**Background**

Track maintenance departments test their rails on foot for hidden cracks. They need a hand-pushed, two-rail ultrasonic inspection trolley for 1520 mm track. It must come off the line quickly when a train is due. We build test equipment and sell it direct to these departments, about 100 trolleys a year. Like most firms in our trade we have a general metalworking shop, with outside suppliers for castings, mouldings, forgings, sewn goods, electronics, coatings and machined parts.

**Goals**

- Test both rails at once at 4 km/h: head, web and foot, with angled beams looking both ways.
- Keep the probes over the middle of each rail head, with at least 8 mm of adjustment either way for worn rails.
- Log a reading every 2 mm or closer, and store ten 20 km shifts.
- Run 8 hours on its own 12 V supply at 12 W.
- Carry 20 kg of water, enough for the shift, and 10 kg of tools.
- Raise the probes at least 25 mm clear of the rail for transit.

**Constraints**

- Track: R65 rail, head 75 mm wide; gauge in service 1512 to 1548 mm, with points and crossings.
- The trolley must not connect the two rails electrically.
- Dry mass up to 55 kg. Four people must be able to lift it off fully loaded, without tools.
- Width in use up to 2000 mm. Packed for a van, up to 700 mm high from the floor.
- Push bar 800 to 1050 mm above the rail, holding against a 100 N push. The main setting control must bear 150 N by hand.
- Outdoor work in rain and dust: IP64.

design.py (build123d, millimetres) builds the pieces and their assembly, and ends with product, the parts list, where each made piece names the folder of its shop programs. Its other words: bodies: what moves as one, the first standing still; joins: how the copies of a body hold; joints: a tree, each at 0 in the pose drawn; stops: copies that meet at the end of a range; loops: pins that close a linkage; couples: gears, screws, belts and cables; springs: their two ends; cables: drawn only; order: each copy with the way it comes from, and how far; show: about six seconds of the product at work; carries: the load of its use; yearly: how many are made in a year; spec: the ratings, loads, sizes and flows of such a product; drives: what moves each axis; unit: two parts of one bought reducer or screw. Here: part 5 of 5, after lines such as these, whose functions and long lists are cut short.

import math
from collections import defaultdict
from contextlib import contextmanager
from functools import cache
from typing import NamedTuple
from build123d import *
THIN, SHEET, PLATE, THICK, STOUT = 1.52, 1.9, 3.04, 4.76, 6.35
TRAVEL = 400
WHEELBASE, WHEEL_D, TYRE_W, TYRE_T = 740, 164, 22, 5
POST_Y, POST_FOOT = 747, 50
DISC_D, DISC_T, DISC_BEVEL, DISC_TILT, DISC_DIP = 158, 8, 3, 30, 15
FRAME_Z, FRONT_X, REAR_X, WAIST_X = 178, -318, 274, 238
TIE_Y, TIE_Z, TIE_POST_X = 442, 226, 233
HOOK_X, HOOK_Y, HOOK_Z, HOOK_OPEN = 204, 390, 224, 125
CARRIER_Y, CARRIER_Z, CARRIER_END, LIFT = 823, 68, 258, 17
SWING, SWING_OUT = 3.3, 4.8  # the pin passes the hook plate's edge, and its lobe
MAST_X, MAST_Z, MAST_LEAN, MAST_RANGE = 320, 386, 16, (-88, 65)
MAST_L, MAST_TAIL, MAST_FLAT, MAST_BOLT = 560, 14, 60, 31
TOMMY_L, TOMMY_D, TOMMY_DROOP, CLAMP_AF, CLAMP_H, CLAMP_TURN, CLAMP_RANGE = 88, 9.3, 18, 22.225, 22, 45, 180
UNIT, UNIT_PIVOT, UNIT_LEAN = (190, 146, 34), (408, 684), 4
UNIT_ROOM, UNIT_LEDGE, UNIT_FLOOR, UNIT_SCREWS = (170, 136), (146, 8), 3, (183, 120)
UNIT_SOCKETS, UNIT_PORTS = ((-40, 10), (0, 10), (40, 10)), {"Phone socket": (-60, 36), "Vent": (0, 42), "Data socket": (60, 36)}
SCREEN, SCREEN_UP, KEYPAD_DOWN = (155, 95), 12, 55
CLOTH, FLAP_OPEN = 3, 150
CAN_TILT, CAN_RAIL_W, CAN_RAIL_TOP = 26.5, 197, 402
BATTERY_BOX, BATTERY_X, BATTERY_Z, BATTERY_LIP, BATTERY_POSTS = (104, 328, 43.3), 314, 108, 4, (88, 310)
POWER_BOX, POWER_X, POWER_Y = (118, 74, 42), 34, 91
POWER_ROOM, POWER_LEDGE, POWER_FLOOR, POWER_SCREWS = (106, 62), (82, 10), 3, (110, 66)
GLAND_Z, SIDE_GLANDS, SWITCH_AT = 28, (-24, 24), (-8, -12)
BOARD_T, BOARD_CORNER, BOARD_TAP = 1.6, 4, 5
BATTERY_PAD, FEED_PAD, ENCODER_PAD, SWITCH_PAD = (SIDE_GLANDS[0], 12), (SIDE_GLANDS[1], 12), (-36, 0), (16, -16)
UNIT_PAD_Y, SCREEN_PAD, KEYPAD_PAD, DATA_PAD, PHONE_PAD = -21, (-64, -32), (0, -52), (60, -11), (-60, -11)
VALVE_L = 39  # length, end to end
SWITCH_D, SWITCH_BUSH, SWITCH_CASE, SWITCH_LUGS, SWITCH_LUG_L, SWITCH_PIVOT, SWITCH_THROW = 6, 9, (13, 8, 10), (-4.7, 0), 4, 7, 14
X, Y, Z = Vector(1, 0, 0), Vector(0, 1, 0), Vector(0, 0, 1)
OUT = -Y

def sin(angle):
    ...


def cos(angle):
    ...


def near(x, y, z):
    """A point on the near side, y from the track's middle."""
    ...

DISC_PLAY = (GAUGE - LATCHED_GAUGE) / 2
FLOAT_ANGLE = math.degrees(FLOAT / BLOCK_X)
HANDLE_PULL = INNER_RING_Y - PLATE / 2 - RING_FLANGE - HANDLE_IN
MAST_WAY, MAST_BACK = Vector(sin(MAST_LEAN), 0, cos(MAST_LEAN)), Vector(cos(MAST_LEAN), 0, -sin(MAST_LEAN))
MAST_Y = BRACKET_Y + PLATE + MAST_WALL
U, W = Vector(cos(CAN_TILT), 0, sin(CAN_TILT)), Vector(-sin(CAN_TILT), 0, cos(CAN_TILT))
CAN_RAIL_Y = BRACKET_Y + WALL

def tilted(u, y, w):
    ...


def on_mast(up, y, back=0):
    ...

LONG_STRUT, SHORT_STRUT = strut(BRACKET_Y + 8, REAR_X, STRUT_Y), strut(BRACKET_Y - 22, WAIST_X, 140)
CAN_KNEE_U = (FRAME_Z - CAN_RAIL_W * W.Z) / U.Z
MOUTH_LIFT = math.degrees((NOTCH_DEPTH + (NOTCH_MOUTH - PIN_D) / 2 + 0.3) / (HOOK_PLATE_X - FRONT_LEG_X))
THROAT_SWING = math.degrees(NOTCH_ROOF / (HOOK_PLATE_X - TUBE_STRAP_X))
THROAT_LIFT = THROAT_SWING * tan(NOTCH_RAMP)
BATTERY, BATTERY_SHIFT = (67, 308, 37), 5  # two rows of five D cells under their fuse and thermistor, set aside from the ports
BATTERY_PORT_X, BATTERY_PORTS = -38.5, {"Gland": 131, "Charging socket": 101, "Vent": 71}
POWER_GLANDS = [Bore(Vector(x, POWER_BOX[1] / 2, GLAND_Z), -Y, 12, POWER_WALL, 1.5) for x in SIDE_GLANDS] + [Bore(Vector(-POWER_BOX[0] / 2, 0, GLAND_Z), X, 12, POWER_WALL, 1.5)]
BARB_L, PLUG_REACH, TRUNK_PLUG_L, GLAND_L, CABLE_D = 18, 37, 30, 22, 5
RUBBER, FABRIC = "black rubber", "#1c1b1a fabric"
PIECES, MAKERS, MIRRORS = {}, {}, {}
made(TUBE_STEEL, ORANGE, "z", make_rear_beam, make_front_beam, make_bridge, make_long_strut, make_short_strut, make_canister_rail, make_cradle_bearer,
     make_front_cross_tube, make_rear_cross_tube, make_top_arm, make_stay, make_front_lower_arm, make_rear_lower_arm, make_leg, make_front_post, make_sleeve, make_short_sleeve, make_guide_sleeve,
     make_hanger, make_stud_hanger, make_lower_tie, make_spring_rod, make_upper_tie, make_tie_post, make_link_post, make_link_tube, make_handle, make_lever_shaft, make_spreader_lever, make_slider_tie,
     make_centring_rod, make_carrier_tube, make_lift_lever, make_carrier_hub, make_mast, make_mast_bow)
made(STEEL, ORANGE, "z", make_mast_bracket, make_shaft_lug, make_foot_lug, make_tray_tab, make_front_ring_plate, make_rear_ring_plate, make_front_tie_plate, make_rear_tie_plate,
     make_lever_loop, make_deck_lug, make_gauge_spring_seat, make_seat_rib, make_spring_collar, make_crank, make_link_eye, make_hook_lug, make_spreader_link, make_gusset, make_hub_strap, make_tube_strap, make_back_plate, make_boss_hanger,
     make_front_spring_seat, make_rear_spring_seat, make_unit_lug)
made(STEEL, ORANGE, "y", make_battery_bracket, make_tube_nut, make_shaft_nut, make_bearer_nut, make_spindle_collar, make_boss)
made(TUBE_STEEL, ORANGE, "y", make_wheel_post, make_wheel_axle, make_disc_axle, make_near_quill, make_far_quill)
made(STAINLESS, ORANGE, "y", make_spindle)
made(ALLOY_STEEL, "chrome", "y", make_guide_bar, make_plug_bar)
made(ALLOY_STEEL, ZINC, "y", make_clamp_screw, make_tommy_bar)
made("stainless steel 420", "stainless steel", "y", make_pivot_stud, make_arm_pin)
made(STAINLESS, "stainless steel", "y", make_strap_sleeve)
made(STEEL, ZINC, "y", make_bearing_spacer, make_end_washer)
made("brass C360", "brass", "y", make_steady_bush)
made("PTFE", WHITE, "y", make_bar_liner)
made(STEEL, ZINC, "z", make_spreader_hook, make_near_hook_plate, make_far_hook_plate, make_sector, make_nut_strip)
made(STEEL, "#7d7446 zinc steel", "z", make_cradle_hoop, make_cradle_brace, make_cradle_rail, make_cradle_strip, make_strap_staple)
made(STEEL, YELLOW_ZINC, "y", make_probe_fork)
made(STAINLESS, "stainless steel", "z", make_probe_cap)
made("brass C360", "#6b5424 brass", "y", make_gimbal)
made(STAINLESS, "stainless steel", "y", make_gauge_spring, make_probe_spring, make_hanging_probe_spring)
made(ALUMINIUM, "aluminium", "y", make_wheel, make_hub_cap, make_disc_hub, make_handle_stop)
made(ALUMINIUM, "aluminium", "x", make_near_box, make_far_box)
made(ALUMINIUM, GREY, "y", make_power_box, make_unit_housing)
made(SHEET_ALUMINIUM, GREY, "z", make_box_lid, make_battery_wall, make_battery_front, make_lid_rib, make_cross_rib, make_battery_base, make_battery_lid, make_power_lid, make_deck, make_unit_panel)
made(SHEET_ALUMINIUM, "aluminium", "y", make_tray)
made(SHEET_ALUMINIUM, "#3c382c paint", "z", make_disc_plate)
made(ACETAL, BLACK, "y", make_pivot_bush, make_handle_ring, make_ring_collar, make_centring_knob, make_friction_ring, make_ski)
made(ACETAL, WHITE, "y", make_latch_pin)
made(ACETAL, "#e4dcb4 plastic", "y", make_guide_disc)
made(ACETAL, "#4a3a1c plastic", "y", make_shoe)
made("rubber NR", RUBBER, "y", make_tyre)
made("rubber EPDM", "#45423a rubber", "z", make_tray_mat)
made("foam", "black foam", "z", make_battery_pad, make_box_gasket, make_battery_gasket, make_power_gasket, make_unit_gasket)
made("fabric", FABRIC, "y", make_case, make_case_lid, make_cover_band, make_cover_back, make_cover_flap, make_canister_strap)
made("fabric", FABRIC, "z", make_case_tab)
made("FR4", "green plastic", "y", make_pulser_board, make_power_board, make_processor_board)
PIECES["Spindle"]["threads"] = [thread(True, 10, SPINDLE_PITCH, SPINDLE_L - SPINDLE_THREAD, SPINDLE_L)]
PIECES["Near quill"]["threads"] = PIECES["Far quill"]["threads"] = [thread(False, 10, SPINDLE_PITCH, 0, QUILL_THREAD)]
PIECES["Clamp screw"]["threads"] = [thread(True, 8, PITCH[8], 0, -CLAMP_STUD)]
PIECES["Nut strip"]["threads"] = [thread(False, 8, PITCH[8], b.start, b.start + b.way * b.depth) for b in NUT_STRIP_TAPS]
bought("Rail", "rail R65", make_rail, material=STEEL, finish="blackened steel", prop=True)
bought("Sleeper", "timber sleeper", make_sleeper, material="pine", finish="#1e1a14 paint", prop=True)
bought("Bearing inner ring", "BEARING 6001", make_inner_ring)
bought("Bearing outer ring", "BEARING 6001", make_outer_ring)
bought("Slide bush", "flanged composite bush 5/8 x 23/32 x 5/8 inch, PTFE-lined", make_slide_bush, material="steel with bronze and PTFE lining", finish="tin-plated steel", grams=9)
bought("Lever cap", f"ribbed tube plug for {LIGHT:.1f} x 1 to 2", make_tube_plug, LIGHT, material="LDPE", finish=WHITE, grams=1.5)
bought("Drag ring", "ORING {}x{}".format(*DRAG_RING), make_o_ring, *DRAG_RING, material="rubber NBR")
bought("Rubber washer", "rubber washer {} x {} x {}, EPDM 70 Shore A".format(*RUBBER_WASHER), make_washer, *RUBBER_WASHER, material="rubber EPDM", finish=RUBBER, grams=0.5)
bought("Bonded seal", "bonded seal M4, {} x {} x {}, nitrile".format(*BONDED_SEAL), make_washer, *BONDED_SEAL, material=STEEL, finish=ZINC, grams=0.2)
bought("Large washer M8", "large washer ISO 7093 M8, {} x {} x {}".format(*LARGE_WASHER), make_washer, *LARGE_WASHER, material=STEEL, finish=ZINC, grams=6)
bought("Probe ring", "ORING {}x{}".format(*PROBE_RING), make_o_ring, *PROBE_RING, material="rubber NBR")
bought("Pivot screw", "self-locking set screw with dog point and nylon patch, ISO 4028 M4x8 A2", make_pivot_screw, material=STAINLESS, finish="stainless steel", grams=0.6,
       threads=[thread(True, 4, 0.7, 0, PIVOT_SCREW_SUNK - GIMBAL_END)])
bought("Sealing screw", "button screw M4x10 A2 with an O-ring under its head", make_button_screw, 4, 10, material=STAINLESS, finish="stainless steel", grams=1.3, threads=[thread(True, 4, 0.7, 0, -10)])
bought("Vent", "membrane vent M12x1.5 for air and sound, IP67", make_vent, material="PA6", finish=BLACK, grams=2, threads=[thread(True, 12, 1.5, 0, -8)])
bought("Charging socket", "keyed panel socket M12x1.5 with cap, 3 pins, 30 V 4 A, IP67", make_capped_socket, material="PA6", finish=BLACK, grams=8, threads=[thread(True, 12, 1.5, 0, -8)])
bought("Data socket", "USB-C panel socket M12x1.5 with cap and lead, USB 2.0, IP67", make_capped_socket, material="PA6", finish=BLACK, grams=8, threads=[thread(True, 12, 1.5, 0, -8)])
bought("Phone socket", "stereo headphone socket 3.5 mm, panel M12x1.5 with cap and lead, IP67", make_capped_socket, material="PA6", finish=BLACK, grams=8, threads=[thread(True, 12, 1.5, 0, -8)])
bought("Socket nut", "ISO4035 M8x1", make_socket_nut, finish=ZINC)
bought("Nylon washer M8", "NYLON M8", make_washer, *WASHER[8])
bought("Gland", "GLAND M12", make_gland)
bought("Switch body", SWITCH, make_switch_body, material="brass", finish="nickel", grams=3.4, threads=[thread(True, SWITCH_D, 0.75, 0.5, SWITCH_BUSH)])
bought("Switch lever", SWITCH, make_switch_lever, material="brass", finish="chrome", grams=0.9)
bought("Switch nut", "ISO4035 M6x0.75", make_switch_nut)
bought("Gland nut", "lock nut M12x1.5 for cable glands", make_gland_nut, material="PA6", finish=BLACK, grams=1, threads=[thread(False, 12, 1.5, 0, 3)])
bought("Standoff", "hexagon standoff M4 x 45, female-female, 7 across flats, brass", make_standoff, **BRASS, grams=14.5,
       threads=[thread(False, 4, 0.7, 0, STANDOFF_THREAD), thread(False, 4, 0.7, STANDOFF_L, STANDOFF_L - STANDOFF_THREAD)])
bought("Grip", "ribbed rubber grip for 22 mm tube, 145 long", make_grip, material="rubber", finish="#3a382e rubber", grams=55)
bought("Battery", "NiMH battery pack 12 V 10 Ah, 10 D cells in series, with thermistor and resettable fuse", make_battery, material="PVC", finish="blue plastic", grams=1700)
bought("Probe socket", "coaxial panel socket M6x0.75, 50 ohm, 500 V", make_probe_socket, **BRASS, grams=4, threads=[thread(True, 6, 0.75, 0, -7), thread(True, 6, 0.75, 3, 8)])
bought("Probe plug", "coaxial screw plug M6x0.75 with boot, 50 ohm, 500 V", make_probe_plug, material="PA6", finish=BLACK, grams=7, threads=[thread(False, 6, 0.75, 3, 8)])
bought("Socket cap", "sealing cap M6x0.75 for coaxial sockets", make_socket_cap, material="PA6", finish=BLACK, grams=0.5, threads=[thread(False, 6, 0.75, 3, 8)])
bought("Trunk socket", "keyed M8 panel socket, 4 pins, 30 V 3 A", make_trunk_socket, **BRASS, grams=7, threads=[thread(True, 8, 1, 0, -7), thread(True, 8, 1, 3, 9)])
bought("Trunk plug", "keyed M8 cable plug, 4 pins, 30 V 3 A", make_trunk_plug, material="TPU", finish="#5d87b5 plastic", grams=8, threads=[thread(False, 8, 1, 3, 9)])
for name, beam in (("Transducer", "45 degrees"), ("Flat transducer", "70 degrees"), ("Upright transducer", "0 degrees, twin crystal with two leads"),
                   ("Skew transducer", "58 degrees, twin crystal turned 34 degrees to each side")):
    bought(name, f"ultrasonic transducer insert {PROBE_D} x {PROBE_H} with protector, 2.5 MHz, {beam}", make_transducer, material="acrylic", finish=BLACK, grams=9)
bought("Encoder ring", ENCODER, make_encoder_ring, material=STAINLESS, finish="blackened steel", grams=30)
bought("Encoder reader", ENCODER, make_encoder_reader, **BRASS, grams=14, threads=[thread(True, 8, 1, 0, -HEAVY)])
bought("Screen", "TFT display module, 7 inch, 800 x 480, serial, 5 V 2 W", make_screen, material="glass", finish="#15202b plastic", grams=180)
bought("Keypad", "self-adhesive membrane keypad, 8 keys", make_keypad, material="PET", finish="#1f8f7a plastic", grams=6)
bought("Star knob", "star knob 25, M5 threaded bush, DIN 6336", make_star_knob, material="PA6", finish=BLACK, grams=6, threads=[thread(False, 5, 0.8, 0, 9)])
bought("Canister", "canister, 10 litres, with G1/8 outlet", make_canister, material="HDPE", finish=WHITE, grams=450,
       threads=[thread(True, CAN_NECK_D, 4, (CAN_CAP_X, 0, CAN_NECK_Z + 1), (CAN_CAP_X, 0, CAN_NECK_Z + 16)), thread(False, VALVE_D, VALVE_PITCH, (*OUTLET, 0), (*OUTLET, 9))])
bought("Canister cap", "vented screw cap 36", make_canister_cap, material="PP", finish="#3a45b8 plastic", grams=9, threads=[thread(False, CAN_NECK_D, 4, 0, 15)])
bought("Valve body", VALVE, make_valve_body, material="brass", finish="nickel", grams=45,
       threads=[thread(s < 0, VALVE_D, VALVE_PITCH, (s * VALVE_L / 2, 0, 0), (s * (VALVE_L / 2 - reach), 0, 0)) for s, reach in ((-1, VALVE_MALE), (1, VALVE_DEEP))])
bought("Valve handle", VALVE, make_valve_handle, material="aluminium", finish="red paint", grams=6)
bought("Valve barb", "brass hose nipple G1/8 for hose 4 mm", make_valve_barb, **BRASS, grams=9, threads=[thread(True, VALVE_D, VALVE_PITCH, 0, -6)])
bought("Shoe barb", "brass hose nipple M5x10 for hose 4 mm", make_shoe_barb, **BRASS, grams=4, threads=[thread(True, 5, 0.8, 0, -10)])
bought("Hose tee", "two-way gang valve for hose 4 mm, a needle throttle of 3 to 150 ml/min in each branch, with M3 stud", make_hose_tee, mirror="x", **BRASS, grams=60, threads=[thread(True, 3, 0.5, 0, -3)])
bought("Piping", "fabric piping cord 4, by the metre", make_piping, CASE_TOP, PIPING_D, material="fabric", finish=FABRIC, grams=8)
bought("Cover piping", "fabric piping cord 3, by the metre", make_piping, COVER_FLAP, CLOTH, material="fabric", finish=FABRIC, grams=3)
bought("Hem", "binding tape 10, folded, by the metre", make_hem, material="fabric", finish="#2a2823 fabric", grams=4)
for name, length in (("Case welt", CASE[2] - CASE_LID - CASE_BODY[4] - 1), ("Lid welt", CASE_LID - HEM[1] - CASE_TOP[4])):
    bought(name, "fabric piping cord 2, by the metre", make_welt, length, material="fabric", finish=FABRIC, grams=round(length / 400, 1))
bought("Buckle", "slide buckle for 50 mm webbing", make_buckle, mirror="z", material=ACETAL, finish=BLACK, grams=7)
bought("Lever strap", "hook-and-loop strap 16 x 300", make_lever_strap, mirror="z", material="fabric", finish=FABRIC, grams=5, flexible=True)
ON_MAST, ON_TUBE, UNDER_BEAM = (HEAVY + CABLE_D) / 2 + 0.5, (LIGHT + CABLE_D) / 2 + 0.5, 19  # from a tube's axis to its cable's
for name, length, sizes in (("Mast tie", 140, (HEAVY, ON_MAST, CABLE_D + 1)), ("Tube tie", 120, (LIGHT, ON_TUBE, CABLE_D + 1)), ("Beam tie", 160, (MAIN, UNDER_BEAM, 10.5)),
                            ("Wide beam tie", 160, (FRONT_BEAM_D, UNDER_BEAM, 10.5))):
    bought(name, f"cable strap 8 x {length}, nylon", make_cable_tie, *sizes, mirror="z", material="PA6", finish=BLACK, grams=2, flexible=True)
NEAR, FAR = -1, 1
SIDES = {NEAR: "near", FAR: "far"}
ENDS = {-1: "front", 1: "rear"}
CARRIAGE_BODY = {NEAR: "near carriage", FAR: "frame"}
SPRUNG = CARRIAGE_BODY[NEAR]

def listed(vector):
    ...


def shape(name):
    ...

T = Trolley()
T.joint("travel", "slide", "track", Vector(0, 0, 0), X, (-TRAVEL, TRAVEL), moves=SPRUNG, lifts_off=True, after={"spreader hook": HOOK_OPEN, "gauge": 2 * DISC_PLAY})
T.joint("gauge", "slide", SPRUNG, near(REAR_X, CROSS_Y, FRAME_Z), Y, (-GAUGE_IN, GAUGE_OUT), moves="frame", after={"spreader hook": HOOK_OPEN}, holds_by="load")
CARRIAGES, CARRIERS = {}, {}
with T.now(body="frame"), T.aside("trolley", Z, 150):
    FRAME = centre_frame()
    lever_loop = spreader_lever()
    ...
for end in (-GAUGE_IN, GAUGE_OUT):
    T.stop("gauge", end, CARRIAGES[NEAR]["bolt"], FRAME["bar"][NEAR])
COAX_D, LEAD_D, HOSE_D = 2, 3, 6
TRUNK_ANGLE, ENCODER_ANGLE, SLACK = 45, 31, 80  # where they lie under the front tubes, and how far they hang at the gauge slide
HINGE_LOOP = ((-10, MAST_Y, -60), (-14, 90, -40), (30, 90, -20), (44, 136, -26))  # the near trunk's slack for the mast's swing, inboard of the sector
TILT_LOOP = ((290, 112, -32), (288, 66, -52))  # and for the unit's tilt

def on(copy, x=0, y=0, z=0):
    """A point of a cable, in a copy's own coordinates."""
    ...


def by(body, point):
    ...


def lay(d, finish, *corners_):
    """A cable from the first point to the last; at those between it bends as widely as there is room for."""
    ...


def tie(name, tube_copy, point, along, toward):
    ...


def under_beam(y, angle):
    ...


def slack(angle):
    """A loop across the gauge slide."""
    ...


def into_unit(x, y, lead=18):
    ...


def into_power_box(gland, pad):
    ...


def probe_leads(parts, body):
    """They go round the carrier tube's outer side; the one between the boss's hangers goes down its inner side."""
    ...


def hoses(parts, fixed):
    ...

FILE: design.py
def trunk(parts, body, fixed):
    """From the side box past the carrier's pivot, in along the frame and up the mast's leg on its side."""
    side, plug = T.side, parts["Trunk plugs"][0]
    with T.now(pose=parts["pose"]):
        way = [on(plug, z=TRUNK_PLUG_L), on(plug, z=TRUNK_PLUG_L + 72), by(body, near(-194, 821, 78)), by(body, near(-140, 791, 96))]
    way += [by(fixed, p) for p in (near(-140, POST_Y, 130), near(-200, 697, 150), under_beam(652, TRUNK_ANGLE), under_beam(TIE_Y - 24, TRUNK_ANGLE))]
    beside = CAN_RAIL_Y + ON_TUBE
    if side == NEAR:
        way = way[:-1] + slack(TRUNK_ANGLE) + [by("frame", p) for p in (under_beam(190, TRUNK_ANGLE), near(FRONT_X + 50, beside, FRAME_Z), tilted(CAN_KNEE_U, beside, CAN_RAIL_W),
                                                                       tilted(CAN_RAIL_TOP - 18, beside, CAN_RAIL_W), *(on_mast(*p) for p in HINGE_LOOP[:2]))]
        way += [by("mast", on_mast(*p)) for p in HINGE_LOOP[2:]]
        for u in (150, 355):
            tie("Tube tie", FRAME["rails"][0], tilted(u, CAN_RAIL_Y, CAN_RAIL_W), U, OUT)
        for y in (240, 325):
            tie("Wide beam tie", FRAME["front beam"], near(FRONT_X, y, FRAME_Z), Y, Vector(sin(39), 0, -cos(39)))
    else:
        foot, top = LONG_STRUT.path
        along = (top - foot).normalized()
        ahead = (along * along.X - X).normalized()
        way += [by("frame", p) for p in (near(WAIST_X, TIE_Y - 24, FRAME_Z - 14), foot + along * 34 + ahead * ON_TUBE, top - along * 36 + ahead * ON_TUBE, near(MAST_X - 46, beside + 18, MAST_Z - 16))]
        for reach in (100, 195):
            tie("Tube tie", FRAME["struts"][3], foot + along * reach, along, ahead)
    for y in (520, 620):
        tie("Beam tie", CARRIAGES[side]["cross"][-1], near(FRONT_X, y, FRAME_Z), Y, Vector(sin(39), 0, -cos(39)))
    for up in (82, 217):
        tie("Mast tie", MAST_LEGS, on_mast(up, MAST_Y), MAST_WAY, -MAST_BACK)
    way += [by("mast", on_mast(up, MAST_Y, -ON_MAST)) for up in (64, 248)]
    if side == FAR:
        way[-1:] = [by("mast", on_mast(*p)) for p in ((286, MAST_Y, -ON_MAST), (312, 110, -78), (340, -5, -74), (356, -48, -100), (326, -56, -122), (308, -24, -98), (300, 30, -72), (266, 42, -84))]
    else:
        way += [by("mast", on_mast(*p)) for p in TILT_LOOP]
    lay(CABLE_D, RUBBER, *way, *into_unit(*UNIT_SOCKETS[1 + side]))


def supply_leads():
    start = near(BATTERY_X + BATTERY_SHIFT - BATTERY[0] / 2, 0, BATTERY_Z + 25.5)
    gland, socket = (near(BATTERY_X + BATTERY_PORT_X, -BATTERY_PORTS[name], start.Z) for name in ("Gland", "Charging socket"))
    down = Vector(gland.X, gland.Y, BATTERY_Z - GLAND_L - 20)
    lay(CABLE_D, RUBBER, *(by("frame", p) for p in (start + Y * (gland.Y + 14), gland, down, near(235, -120, down.Z), near(150, -50, 170))), *into_power_box(POWER_GLANDS[0], BATTERY_PAD))
    lay(LEAD_D, RUBBER, *(by("frame", p) for p in (start + Y * (socket.Y + 10), socket, Vector(socket.X, socket.Y, BATTERY_Z + 12))))
    # The red lead sags under the bridge, by what the mast's swing and the unit's tilt take up
    lay(CABLE_D, "#b01e14 rubber", *into_unit(*UNIT_SOCKETS[1], 30)[::-1], by("mast", near(358, 0, 480)), by("mast", near(358, 0, 385)),
        by("frame", near(280, 0, 350)), by("frame", near(235, 0, 195)), *into_power_box(POWER_GLANDS[1], FEED_PAD))
    reader = CARRIAGES[NEAR]["reader"]
    lay(LEAD_D, RUBBER, on(reader, z=10), on(reader, z=22), by(SPRUNG, near(-345, 709, 150)), by(SPRUNG, under_beam(647, ENCODER_ANGLE)),
        *slack(ENCODER_ANGLE), by("frame", under_beam(POWER_Y + 20, ENCODER_ANGLE)), *into_power_box(POWER_GLANDS[2], ENCODER_PAD))
    lug_z, board_z = POWER_BOX[2] - SWITCH_CASE[2] - SWITCH_LUG_L, POWER_LEDGE[1] + BOARD_T
    for k, x in enumerate(SWITCH_LUGS):
        lug, pad, z = (SWITCH_AT[0] + x, SWITCH_AT[1]), (SWITCH_PAD[0] + 2.5 * k, SWITCH_PAD[1]), 19 + 2.5 * k
        lay(1.3, "red plastic", on(POWER_HOUSING, *lug, lug_z), on(POWER_HOUSING, *lug, z), on(POWER_HOUSING, *pad, z), on(POWER_HOUSING, *pad, board_z))
    panel_z, board_z = UNIT[2], UNIT_LEDGE[1] + BOARD_T
    for spot, z, pad in [*(((x, y), 7, (x, UNIT_PAD_Y)) for x, y in UNIT_SOCKETS), (UNIT_PORTS["Data socket"], 12, DATA_PAD), (UNIT_PORTS["Phone socket"], 12, PHONE_PAD)]:
        lay(LEAD_D, "grey plastic", on(UNIT_HOUSING, *spot, z), on(UNIT_HOUSING, *spot, panel_z - 9), on(UNIT_HOUSING, *pad, panel_z - 9), on(UNIT_HOUSING, *pad, board_z))
    lay(0.5, "white plastic", on(UNIT_HOUSING, *SCREEN_PAD, panel_z - 7), on(UNIT_HOUSING, *SCREEN_PAD, board_z))
    lay(0.5, "white plastic", on(UNIT_HOUSING, 0, -KEYPAD_DOWN, panel_z + SHEET), on(UNIT_HOUSING, 0, -KEYPAD_DOWN, 22), on(UNIT_HOUSING, *KEYPAD_PAD, 16), on(UNIT_HOUSING, *KEYPAD_PAD, board_z))


for side, parts in CARRIERS.items():
    with T.now(side):
        trunk(parts, f"{SIDES[side]} carrier", CARRIAGE_BODY[side])
        hoses(parts, CARRIAGE_BODY[side])
        with T.now(pose=parts["pose"]):
            probe_leads(parts, f"{SIDES[side]} carrier")
supply_leads()


def copies(name):
    return [place * shape(name) for place in T.places[name]]


if __name__ == "__main__":
    assembly = Compound(children=[
        *copies("Sleeper"),  # Sleeper
        *copies("Rail"),  # Rail
        *copies("Bridge"),  # Bridge
        *copies("Mast bracket"),  # Mast bracket
        *copies("Short strut"),  # Short strut
        *copies("Long strut"),  # Long strut
        *copies("Rear beam"),  # Rear beam
        *copies("Canister rail"),  # Canister rail
        *copies("Front beam"),  # Front beam
        *copies("Cradle bearer"),  # Cradle bearer
        *copies("Gauge spring seat"),  # Gauge spring seat
        *copies("Seat rib"),  # Seat rib
        *copies("Bearer nut"),  # Bearer nut
        *copies("Deck lug"),  # Deck lug
        *copies("Shaft lug"),  # Shaft lug
        *copies("Battery bracket"),  # Battery bracket
        *copies("Guide bar"),  # Guide bar
        *copies("Bolt M6x30"),  # Bolt M6x30
        *copies("Bolt M6x35"),  # Bolt M6x35
        *copies("Lock nut M6"),  # Lock nut M6
        *copies("Plug bar"),  # Plug bar
        *copies("Tube plug 21"),  # Tube plug 21
        *copies("Bearer plug"),  # Bearer plug
        *copies("Lever shaft"),  # Lever shaft
        *copies("Crank"),  # Crank
        *copies("Shaft nut"),  # Shaft nut
        *copies("Spreader lever"),  # Spreader lever
        *copies("Lever loop"),  # Lever loop
        *copies("Lever cap"),  # Lever cap
        *copies("Shoulder screw 10x6"),  # Shoulder screw 10x6
        *copies("Rear cross tube"),  # Rear cross tube
        *copies("Rear ring plate"),  # Rear ring plate
        *copies("Rear tie plate"),  # Rear tie plate
        *copies("Lower tie"),  # Lower tie
        *copies("Link eye"),  # Link eye
        *copies("Spring rod"),  # Spring rod
        *copies("Spring collar"),  # Spring collar
        *copies("Front cross tube"),  # Front cross tube
        *copies("Front ring plate"),  # Front ring plate
        *copies("Front tie plate"),  # Front tie plate
        *copies("Tie post"),  # Tie post
        *copies("Upper tie"),  # Upper tie
        *copies("Hook lug"),  # Hook lug
        *copies("Top arm"),  # Top arm
        *copies("Stay"),  # Stay
        *copies("Foot lug"),  # Foot lug
        *copies("Front post"),  # Front post
        *copies("Front lower arm"),  # Front lower arm
        *copies("Sleeve"),  # Sleeve
        *copies("Leg"),  # Leg
        *copies("Ski"),  # Ski
        *copies("Lever strap"),  # Lever strap
        *copies("Tray tab"),  # Tray tab
        *copies("Rear lower arm"),  # Rear lower arm
        *copies("Hanger"),  # Hanger
        *copies("Guide sleeve"),  # Guide sleeve
        *copies("Short sleeve"),  # Short sleeve
        *copies("Stud hanger"),  # Stud hanger
        *copies("Tube plug 19"),  # Tube plug 19
        *copies("Tube plug 22"),  # Tube plug 22
        *copies("Gauge spring"),  # Gauge spring
        *copies("Steady bush"),  # Steady bush
        *copies("Pivot bush"),  # Pivot bush
        *copies("Slide bush"),  # Slide bush
        *copies("Spring pin 3x20"),  # Spring pin 3x20
        *copies("Bar liner"),  # Bar liner
        *copies("Handle ring"),  # Handle ring
        *copies("Ring collar"),  # Ring collar
        *copies("Drag ring"),  # Drag ring

        *copies("Centring rod"),  # Centring rod
        *copies("Spindle"),  # Spindle
        *copies("Spindle collar"),  # Spindle collar
        *copies("Spring pin 3x16"),  # Spring pin 3x16
        *copies("Near quill"),  # Near quill
        *copies("Pivot stud"),  # Pivot stud
        *copies("Slider tie"),  # Slider tie
        *copies("Cap screw M5x12"),  # Cap screw M5x12
        *copies("Gusset"),  # Gusset
        *copies("Cap screw M5x16"),  # Cap screw M5x16
        *copies("Link tube"),  # Link tube
        *copies("Link post"),  # Link post
        *copies("Tube nut"),  # Tube nut
        *copies("Washer M8"),  # Washer M8
        *copies("Bolt M8x20"),  # Bolt M8x20
        *copies("Carrier tube"),  # Carrier tube
        *copies("Boss hanger"),  # Boss hanger
        *copies("Boss"),  # Boss
        *copies("Front spring seat"),  # Front spring seat
        *copies("Rear spring seat"),  # Rear spring seat
        *copies("Lift lever"),  # Lift lever
        *copies("Back plate"),  # Back plate
        *copies("Tube strap"),  # Tube strap
        *copies("Latch pin"),  # Latch pin
        *copies("Strap sleeve"),  # Strap sleeve
        *copies("Rubber washer"),  # Rubber washer
        *copies("Washer M6"),  # Washer M6
        *copies("Carrier hub"),  # Carrier hub
        *copies("Hub strap"),  # Hub strap
        *copies("Bolt M6x20"),  # Bolt M6x20
        *copies("Near box"),  # Near box
        *copies("Pulser board"),  # Pulser board
        *copies("Button screw M3x5"),  # Button screw M3x5
        *copies("Probe socket"),  # Probe socket
        *copies("Socket cap"),  # Socket cap
        *copies("Probe plug"),  # Probe plug
        *copies("Trunk socket"),  # Trunk socket
        *copies("Trunk plug"),  # Trunk plug
        *copies("Box gasket"),  # Box gasket
        *copies("Box lid"),  # Box lid
        *copies("Button screw M4x10"),  # Button screw M4x10
        *copies("Bolt M10x40"),  # Bolt M10x40
        *copies("Lock nut M10"),  # Lock nut M10
        *copies("Hose tee"),  # Hose tee
        *copies("Button screw M4x40"),  # Button screw M4x40
        *copies("Probe spring"),  # Probe spring
        *copies("Probe fork"),  # Probe fork
        *copies("Lock nut M4"),  # Lock nut M4
        *copies("Arm pin"),  # Arm pin
        *copies("Large washer M8"),  # Large washer M8
        *copies("Lock nut M8"),  # Lock nut M8
        *copies("Shoe"),  # Shoe
        *copies("Transducer"),  # Transducer
        *copies("Flat transducer"),  # Flat transducer
        *copies("Skew transducer"),  # Skew transducer
        *copies("Probe ring"),  # Probe ring
        *copies("Probe cap"),  # Probe cap
        *copies("Button screw M3x8"),  # Button screw M3x8
        *copies("Shoe barb"),  # Shoe barb
        *copies("Gimbal"),  # Gimbal
        *copies("Pivot screw"),  # Pivot screw
        *copies("Shoulder screw 4x3"),  # Shoulder screw 4x3
        *copies("Upright transducer"),  # Upright transducer
        *copies("End washer"),  # End washer
        *copies("Near hook plate"),  # Near hook plate
        *copies("Bolt M5x10"),  # Bolt M5x10
        *copies("Wheel post"),  # Wheel post
        *copies("Wheel axle"),  # Wheel axle
        *copies("Disc axle"),  # Disc axle
        *copies("Encoder reader"),  # Encoder reader
        *copies("Bolt M8x14"),  # Bolt M8x14
        *copies("Disc hub"),  # Disc hub
        *copies("Bearing outer ring"),  # Bearing outer ring
        *copies("Bearing inner ring"),  # Bearing inner ring
        *copies("Guide disc"),  # Guide disc
        *copies("Disc plate"),  # Disc plate
        *copies("Button screw M4x14"),  # Button screw M4x14
        *copies("Wheel"),  # Wheel
        *copies("Tyre"),  # Tyre
        *copies("Bearing spacer"),  # Bearing spacer
        *copies("Encoder ring"),  # Encoder ring
        *copies("Hub cap"),  # Hub cap
        *copies("Cap screw M4x14"),  # Cap screw M4x14
        *copies("Far quill"),  # Far quill
        *copies("Far box"),  # Far box
        *copies("Hanging probe spring"),  # Hanging probe spring
        *copies("Far hook plate"),  # Far hook plate
        *copies("Spreader link"),  # Spreader link
        *copies("Shoulder screw 6x4"),  # Shoulder screw 6x4
        *copies("Thin nut M5"),  # Thin nut M5
        *copies("Spreader hook"),  # Spreader hook
        *copies("Shoulder screw 8x4"),  # Shoulder screw 8x4
        *copies("Thin nut M6"),  # Thin nut M6
        *copies("Centring knob"),  # Centring knob
        *copies("Button screw M4x22"),  # Button screw M4x22
        *copies("Battery base"),  # Battery base
        *copies("Battery wall"),  # Battery wall
        *copies("Battery front"),  # Battery front
        *copies("Gland"),  # Gland
        *copies("Gland nut"),  # Gland nut
        *copies("Charging socket"),  # Charging socket
        *copies("Vent"),  # Vent
        *copies("Battery pad"),  # Battery pad
        *copies("Bonded seal"),  # Bonded seal
        *copies("Standoff"),  # Standoff
        *copies("Battery"),  # Battery
        *copies("Button screw M4x16"),  # Button screw M4x16
        *copies("Battery lid"),  # Battery lid
        *copies("Lid rib"),  # Lid rib
        *copies("Cross rib"),  # Cross rib
        *copies("Battery gasket"),  # Battery gasket
        *copies("Sealing screw"),  # Sealing screw
        *copies("Power box"),  # Power box
        *copies("Power board"),  # Power board
        *copies("Power gasket"),  # Power gasket
        *copies("Power lid"),  # Power lid
        *copies("Switch body"),  # Switch body
        *copies("Switch lever"),  # Switch lever
        *copies("Switch nut"),  # Switch nut
        *copies("Deck"),  # Deck
        *copies("Button screw M4x8"),  # Button screw M4x8
        *copies("Cap screw M5x10"),  # Cap screw M5x10
        *copies("Handle"),  # Handle
        *copies("Grip"),  # Grip
        *copies("Handle stop"),  # Handle stop
        *copies("Spring pin 3x22"),  # Spring pin 3x22
        *copies("Tray"),  # Tray
        *copies("Button screw M5x8"),  # Button screw M5x8
        *copies("Tray mat"),  # Tray mat
        *copies("Cradle strip"),  # Cradle strip
        *copies("Cradle hoop"),  # Cradle hoop
        *copies("Cradle brace"),  # Cradle brace
        *copies("Cradle rail"),  # Cradle rail
        *copies("Strap staple"),  # Strap staple
        *copies("Button screw M5x10"),  # Button screw M5x10
        *copies("Canister"),  # Canister
        *copies("Canister cap"),  # Canister cap
        *copies("Valve body"),  # Valve body
        *copies("Valve handle"),  # Valve handle
        *copies("Valve barb"),  # Valve barb
        *copies("Canister strap"),  # Canister strap
        *copies("Mast"),  # Mast
        *copies("Mast bow"),  # Mast bow
        *copies("Unit lug"),  # Unit lug
        *copies("Sector"),  # Sector
        *copies("Nut strip"),  # Nut strip
        *copies("Nylon washer M8"),  # Nylon washer M8
        *copies("Bolt M8x35"),  # Bolt M8x35
        *copies("Clamp screw"),  # Clamp screw
        *copies("Tommy bar"),  # Tommy bar
        *copies("Spring pin 3x12"),  # Spring pin 3x12
        *copies("Unit housing"),  # Unit housing
        *copies("Phone socket"),  # Phone socket
        *copies("Data socket"),  # Data socket
        *copies("Socket nut"),  # Socket nut
        *copies("Processor board"),  # Processor board
        *copies("Unit gasket"),  # Unit gasket
        *copies("Unit panel"),  # Unit panel
        *copies("Screen"),  # Screen
        *copies("Keypad"),  # Keypad
        *copies("Cover band"),  # Cover band
        *copies("Cover back"),  # Cover back
        *copies("Cover flap"),  # Cover flap
        *copies("Cover piping"),  # Cover piping
        *copies("Friction ring"),  # Friction ring
        *copies("Set screw M5x16"),  # Set screw M5x16
        *copies("Set screw M5x25"),  # Set screw M5x25
        *copies("Star knob"),  # Star knob
        *copies("Case"),  # Case
        *copies("Case welt"),  # Case welt
        *copies("Case tab"),  # Case tab
        *copies("Buckle"),  # Buckle
        *copies("Case lid"),  # Case lid
        *copies("Hem"),  # Hem
        *copies("Lid welt"),  # Lid welt
        *copies("Piping"),  # Piping
        *copies("Tube tie"),  # Tube tie
        *copies("Beam tie"),  # Beam tie
        *copies("Wide beam tie"),  # Wide beam tie
        *copies("Mast tie"),  # Mast tie
    ])


def pushed(distance):
    """The trolley at that place on the rails, with its wheels and guide discs turned to suit."""
    turns = {"wheel": WHEEL_D, "guide disc": DISC_D}
    return {"travel": distance, **{f"{SIDES[s]} {end} {part}": round(360 * distance / (math.pi * d) * (s * -1 if d == DISC_D else 1)) for s in SIDES for end in ENDS.values() for part, d in turns.items()}}


def blocks(side, angle):
    return {f"{side} {end} block float": angle for end in ENDS.values()}


def both(joint, value):
    return {f"{side} {joint}": value for side in SIDES.values()}


product = {
    "name": "Two-rail ultrasonic inspection trolley",
    "yearly": 100,
    "pieces": PIECES,
    "bodies": dict(T.bodies),
    "joins": T.joins,
    "joints": T.joints,
    "stops": T.stops,
    "loops": T.loops,
    "couples": T.couples,
    "springs": T.springs,
    "cables": T.cables,
    "drives": [],  # it is pushed and set by hand
    "order": T.steps,
    "show": [
        {"move": {"far lift": MOUTH_LIFT, "spreader hook": HOOK_OPEN, **both("mast clamp", CLAMP_TURN), "main switch": SWITCH_THROW}, "seconds": 0.3},
        {"move": {"far latch": SWING, "gauge": 2 * DISC_PLAY, "mast": 12, "unit": 40}, "seconds": 0.5},
        {"move": {"far lift": MOUTH_LIFT - LIFT, **blocks("far", FLOAT_ANGLE), **both("mast clamp", 0), "cover flap": FLAP_OPEN}, "seconds": 0.6},
        {"move": {"far latch": THROAT_SWING}, "seconds": 0.2},
        {"move": {"far lift": THROAT_LIFT - LIFT}, "seconds": 0.1},
        {"move": {"far lift": -LIFT, "far latch": 0, **both("centring knob", 1080)}, "seconds": 0.3},
        {"move": pushed(-TRAVEL), "seconds": 2, "steady": True},
        {"move": {"near lift": THROAT_LIFT, "far lift": THROAT_LIFT - LIFT, **both("latch", THROAT_SWING)}, "seconds": 0.1},
        {"move": {"near lift": MOUTH_LIFT, "far lift": MOUTH_LIFT - LIFT, **both("valve", 90), "cover flap": 0}, "seconds": 0.3},
        {"move": {**both("latch", SWING), **both("mast clamp", CLAMP_TURN)}, "seconds": 0.2},
        {"move": {"near lift": LIFT + MOUTH_LIFT, **blocks("near", -FLOAT_ANGLE), "far lift": MOUTH_LIFT, **blocks("far", 0), "gauge": 0, "unit": 0, "mast": -60,
                  **both("front handle", HANDLE_PULL), **both("rear handle", HANDLE_PULL)}, "seconds": 1.2},
        {"move": {**both("latch", 0), **both("mast clamp", 0)}, "seconds": 0.2},
        {"move": {"near lift": LIFT, "far lift": 0, "spreader hook": 0}, "seconds": 0.3},
    ],
    "carries": [*({"on": [MATS[side]], "newtons": 50} for side in SIDES), *({"on": [f"Canister-{k}"], "newtons": 100} for k in (1, 2))],
    "spec": {"grams": 47000, "volts": 12, "watts": 12, "run_hours": 8, "ip": 64, "loads": [
        {"joint": "spreader lever", "newtons": 150}, {"on": MAST_LEGS, "newtons": 100, "way": [-1, 0, 0], "at": T.spot(on_mast(MAST_L, 0))}], "flows": [
        {"of": "water", "bar": 0.05, "in": listed(on(OUTLETS[side], z=-VALVE_L + 3)[1]), "out": listed(on(OUTLETS[side], z=BARB_L - 1)[1]),
         "open": {f"{word} valve": 0}, "shut": {f"{word} valve": 90}, "bore": 2} for side, word in SIDES.items()]},
}
